**Product: shape-memory flower actuator, driven by a microwave beam**

**Who needs it, and why**
- A robotics laboratory studies small machines that take their power from a beam. It builds its own demonstrators in a small workshop.
- It needs a table-top flower with four petals to show visitors that one beam can work several actuators at once.

**What it must do**
- Beam on: all four petals open within 5 s. Beam off: they rise by themselves within 10 s.
- Each petal tip moves at least 20 mm.
- Each petal shows a coloured face at least 35 mm long and 25 mm wide.
- No lead and no cell.
- 1,000 openings without repair.

**What it must fit**
- The laboratory's screened, absorber-lined box. The beam is level, at 2.47 GHz, with an upright electric field, and may come from any side.
- The source is capped at 1.1 kV/m rms at the flower. That is about 300 times the public exposure limit of 10 W/m², so nobody touches the flower while it works. Door interlocks, a stop button and a 10 s timer cut the beam.
- The even part of the field is 125 mm across and 60 mm high. The whole flower stays inside it in every position.
- It stands loose on a flat foam plinth, 60 mm across.

**Limits**
- Mass: 12 g at most.
- Indoor air, about 20 °C.

**Volume and cost**
- 10 a year, put together by laboratory staff with hand tools.
- Materials and bought parts: €60 a flower at most.
- No money for tooling.

## Design

## What the beam and the box ask for

At 1.1 kV/m the beam carries 1100²/377 = 3.2 kW/m². A conductor must collect it and turn it into heat in the shape-memory alloy. One wavelength at 2.47 GHz is 121 mm, but the field zone is only 60 mm high.

The alloy pulls when warm and yields when cold. Something else must lift the petal and stretch the alloy again. So there are two load cases:

- **Open, warm:** the alloy beats the return spring.
- **Raised, cold:** the return spring beats the cold alloy and the petal's weight.

With no stops, these two balances set both ends of the travel.

## Choosing the pull, the return and the receiver

| Choice | Option | At the brief's limits | Result |
|---|---|---|---|
| Pull | Straight alloy wire, 11 mm lever | 5.4 mm of stroke at 4 % needs 135 mm of wire, more than the zone's width | out |
| | Straight wire, 2 mm lever | 25 mm of wire, but 0.2 mm of assembly error turns the petal 6° | out for hand assembly |
| | Coil, 11 mm lever | 5.4 mm from a spring 10.7 mm long; 0.2 mm of error turns it 1° | chosen |
| Return | Pin hinge and separate spring | four more pins and four more springs to fit | out |
| | Flexing film strip | hinge, return spring and petal in one piece | chosen |
| Receiver | Upright full-wave wire | 121 mm tall in a 60 mm zone | out |
| | Wire folded under the base, with the coil as part of its length | 38 to 42.5 mm stands above the disc | chosen |

The upright wires stand in the middle as stamens. Each is crimped to its spring's foot. The current is a standing wave, so it needs no return lead.

## One hinge, used four times

The film strip is flat when free. The spring bends it by 52° when open and 23° when raised, a ratio of 2.3. The spring's pulls, 0.18 N warm and 0.08 N cold, have about the same ratio. The petal therefore travels about 29°. Its tip is 51 mm from the hinge and moves 51 × 0.506 = 26 mm.

The pull acts about 11.2 mm from the hinge. I order the spring for 0.2 N, which gives 2.2 N·mm. The open balance needs 0.18 × 11.4 = 2.1 N·mm, so the margin is small, and the film's stiffness has to be measured before the springs are ordered.

- **Spring:** 0.2 mm wire, 2.2 mm outside, seven turns. Shear at 0.2 N is 8 × 0.2 × 2.0/(π × 0.2³) × 1.145 = 146 MPa. Thin wire also answers quickly: 0.01 g needs about 0.35 J to warm and transform, so an estimated 0.15 W takes about 2 s before losses.
- **Film:** 0.23 mm oriented PET. At 0.30 mm it would be (0.30/0.23)³ = 2.2 times as stiff, and this spring couldn't open it fully.
- **Root stress:** 0.18 N × 14.9 mm plus 0.18 N·mm of weight is 2.86 N·mm. Over 6 × 0.23²/6 = 0.053 mm³ that is 54 MPa, against a yield of about 95 MPa. That covers a single bend; fatigue, and the set that the film takes from always standing bent, are still to be tested. The corners where the strip narrows have a 1 mm radius, so that no notch lies in the flexing film.

The strip is 9.3 mm wide but enters the base as a 6 mm tongue. At full width, the four roots would block the wires that pass between them under the disc.

In the position that I draw, 6° short of fully open, the cards slope at 21°, 25°, 24° and 31°. I tilt slot, leaf and spring together about the spring's foot, so all four keep the same lever, preload and travel.

## Holding film without a clamp

Each tongue stands 2.6 mm deep in a blind slot, and the floor sets its height. The slot has 0.2 mm of play and is skewed by that amount. The loaded tongue lies on one wall at the bottom and the other at the top, and can't rock. Silicone only keeps it in.

The steepest petal's root goes deepest. With 0.6 mm of floor below it, its boss ends just above the table, which takes up the 3.8 mm of room under the disc.

## Four wires, one antenna

Each stamen is 65 to 70 mm of 0.5 mm wire. With about 45 mm in the coil, it comes close to a full wave. Their feet are only 2.4 mm apart, and I expect separate wires to disturb each other and warm unevenly. A bead of conductive epoxy in a well under the disc joins them, where each is bared of its enamel.

The wire runs along the disc's underside and rises into a crimp sleeve that stands on top. Run and sleeve hold the disc between them, so at this end the spring's pull doesn't depend on glue.

## Keeping the hot coil off plastic

I estimate about 100 °C in the hottest turn. Silicone pads keep the coil off the film and off the PLA. The spring arrives with crimps at both ends, so each pad has a slot to one edge and goes on sideways. At the petal, the crimped toggle sits in a 5 mm hole in the film. The silicone bead round it has a 6.4 mm rim that laps over the film and passes the pull to it.

## Materials and processes for ten a year

| Piece | Material | Process | What that asks of the shape |
|---|---|---|---|
| Base | PLA | filament print, top face down; small holes drilled | foot, bosses and well all build up from the disc |
| Leaf | PET film, 0.23 mm | laser-cut, 8° kink set warm | one flat outline |
| Card face | card, 0.3 mm | laser-cut | same outline as the leaf's blade and neck |
| Petal pad, foot pad | silicone sheet, 1 and 0.5 mm | laser-cut | flat, slotted |
| Stamens | enamelled copper wire | cut and bent | bends that pass through the base |
| Spring, sleeve, toggle | nickel-titanium, tinned copper | bought as a set | – |
| Beads | silicone; silver-filled epoxy | dispensed in place | – |

The cost limit and the ban on tooling rule out moulded parts. An aluminium base of this volume, about 5 cm³, would weigh 13.5 g and break the mass limit by itself.

## Putting it together

1. On the bench, slide the spring's neck into the petal pad. Lay the leaf over the toggle, fill the neck hole with silicone and glue on the card.
2. Wet each tongue with silicone, push it to its slot's floor, and draw the spring's sleeve down onto the disc.
3. Feed each stamen up through the centre until its short leg enters the sleeve, then crimp.
4. Slide on the foot pads, and lay the silicone beads at the sleeves and the centre.
5. Fill the well with epoxy.

After that the joints are permanent. A failed spring has to be cut out of its silicone.

## Check against the brief

| Target | Verdict |
|---|---|
| Zone 125 mm across | met: 110 mm, fully open |
| Zone 60 mm high | met: 52 mm, at the steepest raised petal |
| Plinth 60 mm | met: base 50 mm |
| Coloured face 35 × 25 mm | met: oval 39 × 28 mm, with a tab |
| No lead, no cell | met |
| Mass 12 g | met by estimate: 9 to 10 g; weigh the first one |
| Tip travel 20 mm | to be tested; 26 mm worked out |
| Open in 5 s, raised in 10 s | to be tested; estimates 3 s and 7 s |
| All four open, beam from any side, 1.1 kV/m | to be tested, starting at low power |
| 1,000 openings | to be tested |
| €60 | not costed, so not shown; the four spring sets need a quote first |
| No tooling | printing, laser-cutting and hand bending need none; ask the spring's supplier |
| Air at 20 °C | not shown: the alloy recovers at 50 °C, but the order must also have it soft again above 20 °C |
| Hand tools | to be tried: crimping a 1.2 mm sleeve beside the coil |

Weak spots that stay open:

- **A petal held up while warm.** The pull can reach an estimated 0.4 N, twice the spring's rating, and only the give of the strip limits it. The closed box keeps hands away. The supplier has to confirm 0.4 N, or the strip has to give more.
- **Heating is only estimated.** Coil temperature and the sharing of power between the springs decide whether all four petals open fully. Before release, work out the current in each spring, and alter the stamens' lengths to suit.
- **It tips easily.** About 0.03 N on a petal tip lifts the 28 mm foot. The foot ring must grow, unless the laboratory, still to be asked, can live with this.

design.py (build123d, millimetres) builds the pieces and their assembly, and ends with product, the parts list, where each made piece names the folder of its shop programs. Its other words: bodies: what moves as one, the first standing still; joins: how the copies of a body hold; joints: a tree, each at 0 in the pose drawn; flexible: thin and springy; springs: their two ends; cables: drawn only; order: each copy with the way it comes from, and how far; show: about six seconds of the product at work; flexes: a piece that bends as the hinge; in_place: wound, tied or threaded where it sits; yearly: how many are made in a year; spec: the ratings, loads, sizes and flows of such a product; drives: what moves each axis; tools: tool points with their payload.

FILE: design.py
"""Shape-memory flower: four petals that a microwave beam opens, with no lead and no cell.

Each stamen is an antenna, crimped to the foot of a nickel-titanium spring. The beam's current warms
the spring, which shortens and bends its petal down; when it cools, the petal's PET strip lifts it again.
It is worked only in a screened, interlocked box: the beam harms eyes and skin.
"""

import math

from build123d import *


# Base
BASE_D = 50
DISC_T, RIM_T, RIM_TAPER = 2.2, 1.3, 2  # the underside thins toward the rim
UNDER = 3.8  # room under the disc for the leaves' tongues and the wires
TOP = UNDER + DISC_T
RIM_CHAMFER = 0.3
FOOT_D, FOOT_WALL, FOOT_GAP = 28, 4, 4.5  # foot ring, which stiffens the disc and is open where the wires pass
FOOT_GAP_ANGLE, FOOT_FLAT, FOOT_FLAT_ANGLE = 8, 0.8, -40  # the flat clocks the base for assembly
BOSS_INSIDE, BOSS_OUTSIDE, BOSS_W, BOSS_CHAMFER, SLOT_FLOOR = 1.3, 2.2, 5.2, 0.8, 0.6  # round each tongue's end
SLOT_PLAY, SLOT_END_PLAY = 0.2, 0.2
FUNNEL_L, FUNNEL_W = 4, 1.3  # above the slot, where the strip bends freely
LEAD_IN = 0.3
ANCHOR_R = 20
ANCHOR_HOLE_D = 0.8
STAMEN_XY, STAMEN_HOLE_D = 1.2, 1.1
WELL_D, WEB_T = 6, 0.6  # the stamens' holes lie in a thin web, which a leaning wire passes freely

# Petal outline, measured along the petal from the end of the card's tab
OVAL_L, OVAL_W = 39, 28
TAB_L, TAB_W = 8, 9.3
HOLE_AT, HOLE_D = 6.8, 5
OVAL_AT = TAB_L + OVAL_L / 2 * math.sqrt(1 - (TAB_W / OVAL_W) ** 2)
CARD_T = 0.3  # 250 g/m2

# Leaf: a tongue, a strip that curves as the spring bends it, a flat neck for the pad, a slight kink, and the blade
FILM_T = 0.23  # 900 gauge
STRIP_R, HINGE_ARC, TONGUE_ARC = 14, 30, 16
STRIP_ARC = HINGE_ARC + TONGUE_ARC  # the free strip is flat: all of this is the return spring's load
TONGUE_W = 6
SHOULDER_R = 1  # where the tongue widens into the strip, so that no notch lies in the flexing film
TONGUE_L, TONGUE_CHAMFER = 2.6, 0.3  # its straight end, which stands in the slot
NECK_AT, NECK_L = 0.3, 12
KINK_R, KINK = 10, 8
BLADE_AT = NECK_AT + NECK_L + math.radians(KINK) * (KINK_R + FILM_T / 2)

# Petals: place round the base, and slope of the card when open.
# Slot, leaf and spring are tilted as one about the spring's foot, so all four have one preload, lever and travel.
PETALS = {"right": (0, 21), "rear": (90, 25), "left": (180, 24), "front": (270, 31)}
# There are no stops: travel ends where strip and spring balance. Warm, that is at 0.18 N, with the coil
# 1.1 mm shorter than it is drawn and 54 MPa in the film's root; cold, at 0.08 N and 4.4 mm longer.
TRAVEL = (-6, 23)

# Silicone pads and beads
PAD_W, PAD_CORNER_R = 9, 0.5
PAD_T, FOOT_PAD_T = 1, 0.5  # stock sheets
PAD_SLOT, FOOT_PAD_SLOT = 1, 1.6  # open to one edge, so that a pad goes on sideways and no coil passes it
ANCHOR_BEAD_W, ANCHOR_BEAD_H, ANCHOR_BEAD_CORNER_R, ANCHOR_BEAD_EDGE_R = 7.4, 1.7, 2.8, 1.6
HOOK_BEAD_D, HOOK_BEAD_H = 6.4, 0.7  # its rim lies under the card
CENTRE_BEAD_D, CENTRE_BEAD_H = 8.4, 0.5  # it stays clear of the strips, which it would stiffen
LINK_BEAD_H = 1.1  # conductive adhesive in the well

# Spring, as it sits open: the warm turns are close, and the cooler end turns stay drawn out
SPRING_WIRE, SPRING_OD = 0.2, 2.2
PITCHES = (2, 1.1, 0.5, 0.5, 0.5, 1, 2)
FOOT_LEG, HEAD_LEG = 1.25, 1.8  # bedded in the beads
SPRING_L = FOOT_LEG + sum(PITCHES) + HEAD_LEG
SPRING_SKEW, FOOT_LEAN = 15, 19  # the coil's axis from the pad's normal, and from its own foot leg
# Only the five inner turns count as working. A warm turn is 0.21 long and has 0.7 N/mm, so at 0.18 N they
# close to 0.47 each, from 1.6 cold; the end turns keep their 2 mm, at 3 % shear.
RATED_PULL, COLD_PULL = 0.2, 0.08  # N, as the spring is ordered: 146 and 58 MPa of shear
STALL_PULL = 0.4  # warm, with the petal's tip held up: the strip gives 2.6 mm, and limits the pull to this

# The spring's terminals: a sleeve at its foot, half on the leg and half on the stamen's bared end
SLEEVE_D, SLEEVE_L, SLEEVE_FLARE = 1.2, 2, 0.15
# A toggle at its head lies across the pad's slot. Its capacitance draws current through the top turns
TOGGLE_D, TOGGLE_L = 0.7, 3.5

# Stamens: staples of enamelled wire, whose long legs curve apart
WIRE_D = 0.5  # stock wire, with yellow enamel for its insulation
WIRE_BEND_R = 0.75  # under the disc
WIRE_CHAMFER = 0.1  # blunts the tip, and leads the other end into its sleeve
STAMEN_BEND_R, STAMEN_STEM = 10, 3
RUN_Z = UNDER - WIRE_D / 2  # the run bears on the disc's underside, and takes the spring's pull
RUN_CORNER = 4.2  # it passes between two slots
STAMENS = {  # corners and tip above the disc; with its spring, each is about a full wave at 2.47 GHz
    "right": [(3.5, 2.5, 11.5), (6.2, 4.7, 41.5)],
    "rear": [(-4.1, 2.9, 17), (-3.9, 5.2, 26.5), (-5.7, 9, 42.5)],
    "left": [(1, -3.9, 19), (4.8, -5.3, 31), (8.1, -5.7, 38)],
    "front": [(1.5, -1.8, 9), (3.8, -1.3, 14.5), (7.9, -1.5, 31), (11.2, -1, 38.5)],
}

# A leaf's origin is the centre of its curve, and its neck lies level along +x at z = STRIP_R.
ROOT_PLACE = Rot(0, -STRIP_ARC, 0) * Pos(0, 0, STRIP_R)
PAD_PLACE = Pos(HOLE_AT - NECK_AT, 0, STRIP_R - PAD_T)
BLADE_PLACE = Pos(NECK_L, 0, STRIP_R - KINK_R) * Rot(0, KINK, 0) * Pos(-BLADE_AT, 0, KINK_R + FILM_T)
HOOK_PLACE = PAD_PLACE * Pos(0, 0, PAD_T)
TOGGLE_PLACE = HOOK_PLACE * Pos(0, 0, TOGGLE_D / 2) * Rot(0, SPRING_SKEW, 0)
ANCHOR_PLACE = Pos(ANCHOR_R, 0, TOP)


def around(petal):
    return Rot(0, 0, PETALS[petal][0])


def spring_place(petal):
    """The spring's origin is the middle of its foot leg's crimp."""
    return around(petal) * ANCHOR_PLACE * Pos(0, 0, SLEEVE_L * 3 / 4) * Rot(0, SPRING_SKEW - KINK - PETALS[petal][1], 0)


def toggle_place(petal):
    return spring_place(petal) * Pos(0, 0, SPRING_L)


def leaf_place(petal):
    return toggle_place(petal) * TOGGLE_PLACE.inverse()


def hinge_point(petal):
    return (leaf_place(petal) * Rot(0, -STRIP_ARC / 2, 0) * Pos(0, 0, STRIP_R)).position


def torque(petal, pull):
    """What a pull of the spring gives about the hinge, in N m."""
    line = Plane(spring_place(petal))
    return round(pull * (line.origin - hinge_point(petal)).cross(line.z_dir).length / 1000, 4)


def band(inner, thick, start, end, centre=(0, 0)):
    """Side view of a curved strip, between two slopes."""
    def at(radius, slope):
        return centre[0] - radius * math.sin(math.radians(slope)), centre[1] + radius * math.cos(math.radians(slope))

    outer, middle = inner + thick, (start + end) / 2
    with BuildSketch() as side:
        with BuildLine():
            ThreePointArc(at(inner, start), at(inner, middle), at(inner, end))
            Line(at(inner, end), at(outer, end))
            ThreePointArc(at(outer, end), at(outer, middle), at(outer, start))
            Line(at(outer, start), at(inner, start))
        make_face()
    return Plane.XZ * side.sketch


def petal_outline(start):
    with BuildSketch() as outline:
        with Locations((OVAL_AT, 0)):
            Ellipse(OVAL_L / 2, OVAL_W / 2)
        with Locations((start, 0)):
            Rectangle(OVAL_AT - start, TAB_W, align=(Align.MIN, Align.CENTER))
    return outline.sketch


def dome(diameter, height):
    """Half section of a bead of adhesive."""
    with BuildSketch() as section:
        Ellipse(diameter / 2, height)
        Rectangle(diameter, diameter, align=Align.MIN, mode=Mode.INTERSECT)
    return Plane.XZ * section.sketch


def slot_side():
    """Side view of a blind slot, along the tongue. The tongue's end stops on the floor, and the spring keeps it there.
    The slot is skewed by its play: the loaded tongue lies on the inner wall below and the outer wall above, and can't rock."""
    wide = FILM_T + SLOT_PLAY
    with BuildSketch() as side:
        Polygon((-TONGUE_L, -SLOT_PLAY), (0, 0), (LEAD_IN, -LEAD_IN), (FUNNEL_L, -FUNNEL_W), (FUNNEL_L, wide + LEAD_IN),
                (LEAD_IN, wide + LEAD_IN), (0, wide), (-TONGUE_L, FILM_T), align=None)
    return ROOT_PLACE * (Plane.XZ * side.sketch)


def make_base():
    slot = extrude(slot_side(), TONGUE_W / 2 + SLOT_END_PLAY, both=True)
    with BuildPart() as base:
        with BuildSketch(Plane.XZ):
            Polygon((0, UNDER), (BASE_D / 2 - RIM_TAPER, UNDER), (BASE_D / 2, TOP - RIM_T), (BASE_D / 2, TOP), (0, TOP), align=None)
        revolve(axis=Axis.Z)
        chamfer(base.edges().filter_by(GeomType.CIRCLE).sort_by(Axis.Z)[-1], RIM_CHAMFER)
        # foot ring, with the wires' ways and its flat
        with BuildSketch():
            Circle(FOOT_D / 2)
            Circle(FOOT_D / 2 - FOOT_WALL, mode=Mode.SUBTRACT)
            with PolarLocations(FOOT_D / 2 - FOOT_WALL / 2, len(PETALS), start_angle=FOOT_GAP_ANGLE):
                Rectangle(FOOT_WALL + FOOT_GAP / 2, FOOT_GAP, mode=Mode.SUBTRACT)
            with PolarLocations(FOOT_D / 2, 1, start_angle=FOOT_FLAT_ANGLE):
                Rectangle(2 * FOOT_FLAT, FOOT_D, mode=Mode.SUBTRACT)
        extrude(amount=UNDER)
        # bosses and slots for the leaves' tongues
        for petal in PETALS:
            end = (around(petal).inverse() * leaf_place(petal) * ROOT_PLACE * Pos(-TONGUE_L, 0, 0)).position
            with BuildSketch(Plane(around(petal) * Pos(end.X - BOSS_INSIDE, 0, UNDER))) as boss:
                Rectangle(BOSS_INSIDE + BOSS_OUTSIDE, BOSS_W, align=(Align.MIN, Align.CENTER))
                chamfer(boss.vertices().group_by(Axis.X)[0], BOSS_CHAMFER)
            extrude(amount=end.Z - SLOT_FLOOR - UNDER)
            with Locations(leaf_place(petal)):
                add(slot, mode=Mode.SUBTRACT)
        # well, and holes for both legs of each stamen, with a lead-in from below
        with Locations(Plane.YX.offset(-UNDER)):
            Hole(WELL_D / 2, DISC_T - WEB_T)
            with PolarLocations(ANCHOR_R, len(PETALS)):
                CounterSinkHole(ANCHOR_HOLE_D / 2, ANCHOR_HOLE_D / 2 + LEAD_IN, DISC_T + LEAD_IN, counter_sink_angle=90)
        with Locations(Plane.YX.offset(WEB_T - TOP)):
            with GridLocations(2 * STAMEN_XY, 2 * STAMEN_XY, 2, 2):
                CounterSinkHole(STAMEN_HOLE_D / 2, STAMEN_HOLE_D / 2 + LEAD_IN, WEB_T + LEAD_IN, counter_sink_angle=90)
    return base.part


def make_leaf():
    kink = band(KINK_R, FILM_T, -KINK, 0, (NECK_L, STRIP_R - KINK_R))
    hinge = band(STRIP_R, FILM_T, 0, HINGE_ARC)
    tongue = band(STRIP_R, FILM_T, HINGE_ARC, STRIP_ARC)
    outline = BLADE_PLACE * petal_outline(0)
    with BuildPart() as leaf:
        # neck, kink and blade, trimmed to the petal's outline
        with BuildSketch(Plane.XY.offset(STRIP_R)):
            Rectangle(NECK_L, OVAL_L, align=(Align.MIN, Align.CENTER))
        extrude(amount=FILM_T)
        extrude(kink, OVAL_L / 2, both=True)
        with BuildSketch(Plane(BLADE_PLACE * Pos(BLADE_AT, 0, 0))):
            Rectangle(OVAL_L, OVAL_L, align=(Align.MIN, Align.CENTER))
        extrude(amount=-FILM_T)
        extrude(outline, TAB_L, both=True, mode=Mode.INTERSECT)
        # hinge strip, and the tongue with its lead-in
        extrude(hinge, TAB_W / 2, both=True)
        extrude(tongue, TONGUE_W / 2, both=True)
        shoulder = leaf.edges().filter_by(Axis.Z.located(Rot(0, -HINGE_ARC, 0)))
        fillet(shoulder.group_by(lambda edge: abs(edge.center().Y))[0], SHOULDER_R)
        with BuildSketch(Plane(ROOT_PLACE)) as end:
            Rectangle(TONGUE_L, TONGUE_W, align=(Align.MAX, Align.CENTER))
            chamfer(end.vertices().group_by(Axis.X)[0], TONGUE_CHAMFER)
        extrude(amount=FILM_T)
        # the neck hole keeps the film away from the spring's toggle
        with Locations(HOOK_PLACE):
            Hole(HOLE_D / 2)
    return leaf.part


def make_card():
    outline = petal_outline(0)
    with BuildPart() as card:
        extrude(outline, CARD_T)
        with Locations((HOLE_AT, 0, CARD_T)):
            Hole(HOLE_D / 2)
    return card.part


def pad_slot(width):
    """From a pad's middle to its inner edge."""
    with BuildSketch() as slot:
        Circle(width / 2)
        Rectangle(PAD_W / 2, width, align=(Align.MAX, Align.CENTER))
    return slot.sketch


def make_pad(thick, slot_width):
    slot = pad_slot(slot_width)
    with BuildPart() as pad:
        with BuildSketch():
            RectangleRounded(PAD_W, PAD_W, PAD_CORNER_R)
            add(slot, mode=Mode.SUBTRACT)
        extrude(amount=thick)
    return pad.part


def make_petal_pad():
    return make_pad(PAD_T, PAD_SLOT)


def make_foot_pad():
    return make_pad(FOOT_PAD_T, FOOT_PAD_SLOT)


def make_spring():
    steps, radius = 8, (SPRING_OD - SPRING_WIRE) / 2
    turns = []
    for i in range(2, steps * len(PITCHES) - 1):
        whole, part = divmod(i, steps)
        angle = 2 * math.pi * part / steps
        turns.append((radius * math.cos(angle), radius * math.sin(angle), FOOT_LEG + sum(PITCHES[:whole]) + PITCHES[whole] * part / steps))
    leg = Vector(0, 0, 1).rotate(Axis.Y, FOOT_LEAN)
    foot, neck = leg * SLEEVE_L * 3 / 8, (0, 0, SPRING_L - HEAD_LEG + SPRING_WIRE)
    with BuildPart() as spring:
        with BuildLine() as path:
            Line(-leg * SLEEVE_L / 4, foot)
            Spline(foot, *turns, neck, tangents=(leg, (0, 0, 1)), tangent_scalars=(1, 1))
            Line(neck, (0, 0, SPRING_L))
        with BuildSketch(Plane(-leg * SLEEVE_L / 4, z_dir=leg)):
            Circle(SPRING_WIRE / 2)
        sweep(path=path.wire())
    return spring.part


def make_sleeve():
    """As crimped; its mouth is flared for the stamen."""
    with BuildPart() as sleeve:
        Cylinder(SLEEVE_D / 2, SLEEVE_L, align=(Align.CENTER, Align.CENTER, Align.MIN))
        Hole(SPRING_WIRE / 2)
        with Locations(Plane.YX):
            CounterSinkHole(WIRE_D / 2, WIRE_D / 2 + SLEEVE_FLARE, SLEEVE_L / 2, counter_sink_angle=90)
    return sleeve.part


def make_toggle():
    """As crimped; the spring's leg enters at its middle, so that the pull has no lever on it."""
    with BuildPart() as toggle:
        Cylinder(TOGGLE_D / 2, TOGGLE_L, rotation=(90, 0, 0))
        Cylinder(SPRING_WIRE / 2, TOGGLE_D, align=(Align.CENTER, Align.CENTER, Align.MAX), mode=Mode.SUBTRACT)
    return toggle.part


def stamen_corners(petal):
    """The wire's corners from its crimped end: those of the staple, and those of its long leg."""
    staple = [(ANCHOR_R, 0, TOP + SLEEVE_L / 2), (ANCHOR_R, 0, RUN_Z), (RUN_CORNER, RUN_CORNER, RUN_Z), (STAMEN_XY, STAMEN_XY, RUN_Z)]
    stem = (around(petal) * Pos(STAMEN_XY, STAMEN_XY, TOP + STAMEN_STEM)).position
    return [(around(petal) * Pos(p)).position for p in staple], [stem] + [Vector(x, y, TOP + z) for x, y, z in STAMENS[petal]]


def stamen_way(petal):
    """The straight moves that draw a stamen out below, each along one stretch of its long leg."""
    corners = stamen_corners(petal)[1]
    return [Vector(0, 0, -STAMEN_STEM - WEB_T / 2)] + [a - b for a, b in zip(corners, corners[1:])] + [Vector(0, 0, -2 * TOP)]


def stamen_legs(petal):
    """The wire from its crimped end: each straight (start, end), and the radius of the bend that follows it."""
    staple, long_leg = stamen_corners(petal)
    corners = staple + long_leg
    radii = [WIRE_BEND_R] * len(staple[1:]) + [STAMEN_BEND_R] * len(long_leg)
    legs, here = [], corners[0]
    for before, corner, after, radius in zip(corners, corners[1:], corners[2:], radii):
        way_in, way_out = (corner - before).normalized(), (after - corner).normalized()
        angle = math.radians(way_in.get_angle(way_out))
        back = radius * math.tan(angle / 2)
        legs.append((here, corner - way_in * back, radius))
        here = corner + way_out * back
    return legs + [(here, corners[-1], None)]


def make_stamen(petal):
    legs = stamen_legs(petal)
    with BuildPart() as stamen:
        with BuildLine() as path:
            for start, end, _ in legs:
                Line(start, end)
            for (start, end, _), (onward, _, _) in zip(legs, legs[1:]):
                TangentArc(end, onward, tangent=end - start)
        with BuildSketch(Plane(legs[0][0])):
            Circle(WIRE_D / 2)
        sweep(path=path.wire())
        chamfer(stamen.faces().filter_by(GeomType.PLANE).edges(), WIRE_CHAMFER)
    return stamen.part


def make_right_stamen():
    return make_stamen("right")


def make_rear_stamen():
    return make_stamen("rear")


def make_left_stamen():
    return make_stamen("left")


def make_front_stamen():
    return make_stamen("front")


def make_anchor_bead():
    """It covers the sleeve, and fills the foot pad's slot."""
    slot = pad_slot(FOOT_PAD_SLOT)
    with BuildPart() as bead:
        with BuildSketch(Plane.XY.offset(FOOT_PAD_T)):
            RectangleRounded(ANCHOR_BEAD_W, ANCHOR_BEAD_W, ANCHOR_BEAD_CORNER_R)
        extrude(amount=ANCHOR_BEAD_H)
        fillet(bead.edges().group_by(Axis.Z)[-1], ANCHOR_BEAD_EDGE_R)
        extrude(slot, FOOT_PAD_T)
        Hole(SLEEVE_D / 2, SLEEVE_L)
        Hole(SPRING_WIRE)
    return bead.part


def make_hook_bead():
    """It fills the neck hole round the toggle, and the pad's slot. Its rim laps over the film, so that the pull peels no bond."""
    section = Pos(0, 0, FILM_T) * dome(HOOK_BEAD_D, HOOK_BEAD_H)
    slot = pad_slot(PAD_SLOT)
    with BuildPart() as bead:
        revolve(section, Axis.Z)
        with BuildSketch():
            Circle(HOLE_D / 2)
        extrude(amount=FILM_T)
        extrude(slot, -PAD_T)
        with Locations(HOOK_PLACE.inverse() * TOGGLE_PLACE):
            Box(TOGGLE_D, TOGGLE_L, TOGGLE_D, rotation=(0, -SPRING_SKEW, 0), mode=Mode.SUBTRACT)
            Cylinder(SPRING_WIRE / 2, HEAD_LEG, align=(Align.CENTER, Align.CENTER, Align.MAX), mode=Mode.SUBTRACT)
    return bead.part


def make_centre_bead():
    section = dome(CENTRE_BEAD_D, CENTRE_BEAD_H)
    with BuildPart() as bead:
        revolve(section, Axis.Z)
        with GridLocations(2 * STAMEN_XY, 2 * STAMEN_XY, 2, 2):
            Cylinder(STAMEN_HOLE_D / 2, WEB_T, align=(Align.CENTER, Align.CENTER, Align.MAX))
            Hole(WIRE_D / 2)
    return bead.part


def make_link_bead():
    """It sets in the well round a bared stretch of all four stamens, and joins them."""
    with BuildPart() as bead:
        Cylinder(WELL_D / 2, LINK_BEAD_H, align=(Align.CENTER, Align.CENTER, Align.MAX))
        with GridLocations(2 * STAMEN_XY, 2 * STAMEN_XY, 2, 2):
            Hole(WIRE_D / 2)
    return bead.part


if __name__ == "__main__":
    leaf, card, petal_pad, foot_pad = make_leaf(), make_card(), make_petal_pad(), make_foot_pad()
    spring, sleeve, toggle = make_spring(), make_sleeve(), make_toggle()
    anchor_bead, hook_bead = make_anchor_bead(), make_hook_bead()
    assembly = Compound(children=[
        Location() * make_base(),  # Base-1
        *[leaf_place(p) * leaf for p in PETALS],  # Leaf
        *[leaf_place(p) * BLADE_PLACE * card for p in PETALS],  # Card
        *[leaf_place(p) * PAD_PLACE * petal_pad for p in PETALS],  # Petal pad
        *[around(p) * ANCHOR_PLACE * foot_pad for p in PETALS],  # Foot pad
        *[spring_place(p) * spring for p in PETALS],  # Spring
        *[around(p) * ANCHOR_PLACE * sleeve for p in PETALS],  # Crimp sleeve
        *[toggle_place(p) * toggle for p in PETALS],  # Crimp toggle
        Location() * make_right_stamen(),  # Right stamen-1
        Location() * make_rear_stamen(),  # Rear stamen-1
        Location() * make_left_stamen(),  # Left stamen-1
        Location() * make_front_stamen(),  # Front stamen-1
        *[around(p) * ANCHOR_PLACE * anchor_bead for p in PETALS],  # Anchor bead
        *[leaf_place(p) * HOOK_PLACE * hook_bead for p in PETALS],  # Hook bead
        Pos(0, 0, TOP) * make_centre_bead(),  # Centre bead-1
        Pos(0, 0, TOP - WEB_T) * make_link_bead(),  # Link bead-1
    ])

EACH = list(enumerate(PETALS, 1))
STAMEN = {p: f"{p.title()} stamen-1" for p in PETALS}
AXIS = {p: -Plane(around(p)).y_dir for p in PETALS}
ACTUATOR = (f"NiTi shape-memory spring actuator with crimp terminals: wire {SPRING_WIRE}, {SPRING_OD} outside, {len(PITCHES)} turns, "
            f"recovers at 50 C, warm {RATED_PULL} N, cold {COLD_PULL} N")
ADHESIVE = "RTV silicone adhesive, neutral cure"

product = {
    "name": "Microwave-driven shape-memory flower",
    "yearly": 10,
    "pieces": {
        "Base": {"folder": "base", "material": "PLA", "finish": "#1fc882 plastic"},
        "Leaf": {"folder": "leaf", "material": "PET", "finish": "clear", "flexible": True},
        "Card": {"folder": "card", "material": "card", "finish": "#ff66d4 card"},
        "Petal pad": {"folder": "petal_pad", "material": "silicone", "finish": "#c9cfc4 plastic"},
        "Foot pad": {"folder": "foot_pad", "material": "silicone", "finish": "clear"},
        # A stamen is long, thin wire; its finish is the enamel that it is bought with.
        **{f"{p.title()} stamen": {"folder": f"{p}_stamen", "material": "copper", "finish": "#f0cf5a plastic", "flexible": True} for p in PETALS},
        "Spring": {"bought": ACTUATOR, "material": "nickel-titanium", "finish": "blackened steel", "grams": 0.01, "flexible": True},
        "Crimp sleeve": {"bought": ACTUATOR, "material": "copper", "finish": "tin", "grams": 0.018},
        "Crimp toggle": {"bought": ACTUATOR, "material": "copper", "finish": "tin", "grams": 0.012},
        "Anchor bead": {"bought": ADHESIVE, "material": "silicone", "finish": "#c3d6c6 plastic", "grams": 0.079},
        "Hook bead": {"bought": ADHESIVE, "material": "silicone", "finish": "#c9cfc4 plastic", "grams": 0.025},
        "Centre bead": {"bought": ADHESIVE, "material": "silicone", "finish": "clear", "grams": 0.022},
        "Link bead": {"bought": "silver-filled conductive epoxy adhesive, cold cure", "material": "epoxy", "finish": "grey plastic", "grams": 0.08},
    },
    # A spring is fast at both ends, and a leaf's tongue stays in the base; each is listed with its petal
    "bodies": {"base": ["Base-1"], **{f"{p} petal": [f"{name}-{n}" for name in ("Leaf", "Card", "Petal pad", "Hook bead", "Crimp toggle", "Spring")] for n, p in EACH}},
    # The pads and the tongues' ends are wetted with the beads' silicone; those thin films are not drawn
    "joins": [["Centre bead-1", "Base-1", "glue"], ["Link bead-1", "Base-1", "glue"]] + [join for n, p in EACH for join in (
        [f"Leaf-{n}", "Base-1", "glue"],
        [f"Card-{n}", f"Leaf-{n}", "glue"],
        [f"Hook bead-{n}", f"Leaf-{n}", "glue"],
        [f"Hook bead-{n}", f"Petal pad-{n}", "glue"],
        [f"Anchor bead-{n}", "Base-1", "glue"],
        [f"Anchor bead-{n}", f"Foot pad-{n}", "glue"],
        [f"Crimp sleeve-{n}", f"Anchor bead-{n}", "glue"],
        [f"Crimp toggle-{n}", f"Hook bead-{n}", "glue"],
        [STAMEN[p], f"Crimp sleeve-{n}", "crimp"],
        [STAMEN[p], "Centre bead-1", "glue"],
        [STAMEN[p], "Link bead-1", "glue"],
    )],
    # The whole bare strip bends
    "joints": [{"name": p, "type": "hinge", "on": "base", "moves": f"{p} petal", "at": hinge_point(p), "axis": AXIS[p], "range": TRAVEL, "flexes": f"Leaf-{n}"} for n, p in EACH],
    "springs": [{"copy": f"Spring-{n}", "from": ["base", spring_place(p).position], "to": [f"{p} petal", toggle_place(p).position]} for n, p in EACH],
    # The spring pulls directly, with no gearing, brake or encoder. It only opens the petal; the strip closes it.
    "drives": [{"joint": p, "by": [f"Crimp sleeve-{n}", f"Spring-{n}"], "rated": torque(p, RATED_PULL), "peak": torque(p, STALL_PULL), "speed": 8, "brake": False} for n, p in EACH],
    # Supply: a level 2.47 GHz beam with an upright field, from a horn outside the product, on any side.
    # Stamen, sleeve, spring and toggle carry a standing current, which needs no return lead; the stamen is the only cable.
    # The link bead joins the four stamens at their feet. They then resonate as one antenna, and share its heat evenly.
    # At 1.1 kV/m rms a spring (7 ohms) takes 0.15 W and opens its petal in 3 s. Its middle settles near 100 C:
    # a coil that closes further detunes the antenna, which limits the heat. Sleeve and toggle stay under 40 C.
    # That field is 3 kW/m2, 300 times what a person may meet. Like a controller's cabinet, the laboratory's screened,
    # absorber-lined box is left out, and the flower must not be worked without it: two door interlocks, a stop button
    # and a 10 s timer cut the source, which is set no higher than that. The petals then rise by themselves.
    "cables": [],
    "tools": [{"on": f"Card-{n}", "at": (leaf_place(p) * BLADE_PLACE * Pos(OVAL_AT + OVAL_L / 2, 0, 0)).position, "payload_kg": 0} for n, p in EACH],
    "order": [
        {"put": ["Base-1"]},
        *[step for n, p in EACH for step in (
            # On the bench, unloaded: the spring's neck slides into the pad's slot, and the leaf is laid over the toggle.
            {"group": f"{p} petal", "steps": [
                {"put": [f"Petal pad-{n}"]},
                {"put": [f"Spring-{n}", f"Crimp toggle-{n}", f"Crimp sleeve-{n}"], "from": -Plane(leaf_place(p)).x_dir, "travel": 10},
                {"put": [f"Leaf-{n}"], "from": Plane(leaf_place(p)).z_dir, "travel": 20},
                {"put": [f"Hook bead-{n}"], "in_place": "poured"},
                {"put": [f"Card-{n}"], "from": Plane(leaf_place(p) * BLADE_PLACE).z_dir, "travel": 10},
            ]},
            # The tongue is pushed to its slot's floor, and a gripper draws the cold spring's sleeve down onto the disc.
            {"put": [f"@{p} petal"], "from": Plane(leaf_place(p) * ROOT_PLACE).x_dir, "travel": 30},
        )],
        # Each stamen is fed up through the web. Its last move takes the short leg straight through the disc into the sleeve,
        # until the run meets the disc. Once crimped, run and sleeve hold the disc between them; no adhesive sets a length.
        *[{"put": [STAMEN[p]], "path": stamen_way(p)} for p in PETALS],
        *[{"put": [f"Foot pad-{n}"], "from": Plane(around(p)).x_dir, "travel": 12} for n, p in EACH],
        {"put": [f"Anchor bead-{n}" for n, _ in EACH], "in_place": "poured"},
        {"put": ["Centre bead-1"], "in_place": "poured"},
        {"put": ["Link bead-1"], "in_place": "poured"},
    ],
    "show": [
        {"move": {p: TRAVEL[1] for p in PETALS}, "seconds": 3},
        {"move": {p: TRAVEL[0] for p in PETALS}, "seconds": 3},  # beam on
        {"move": {p: 0 for p in PETALS}, "seconds": 0.8},  # beam off
    ],
    "spec": {"grams": 9},
}
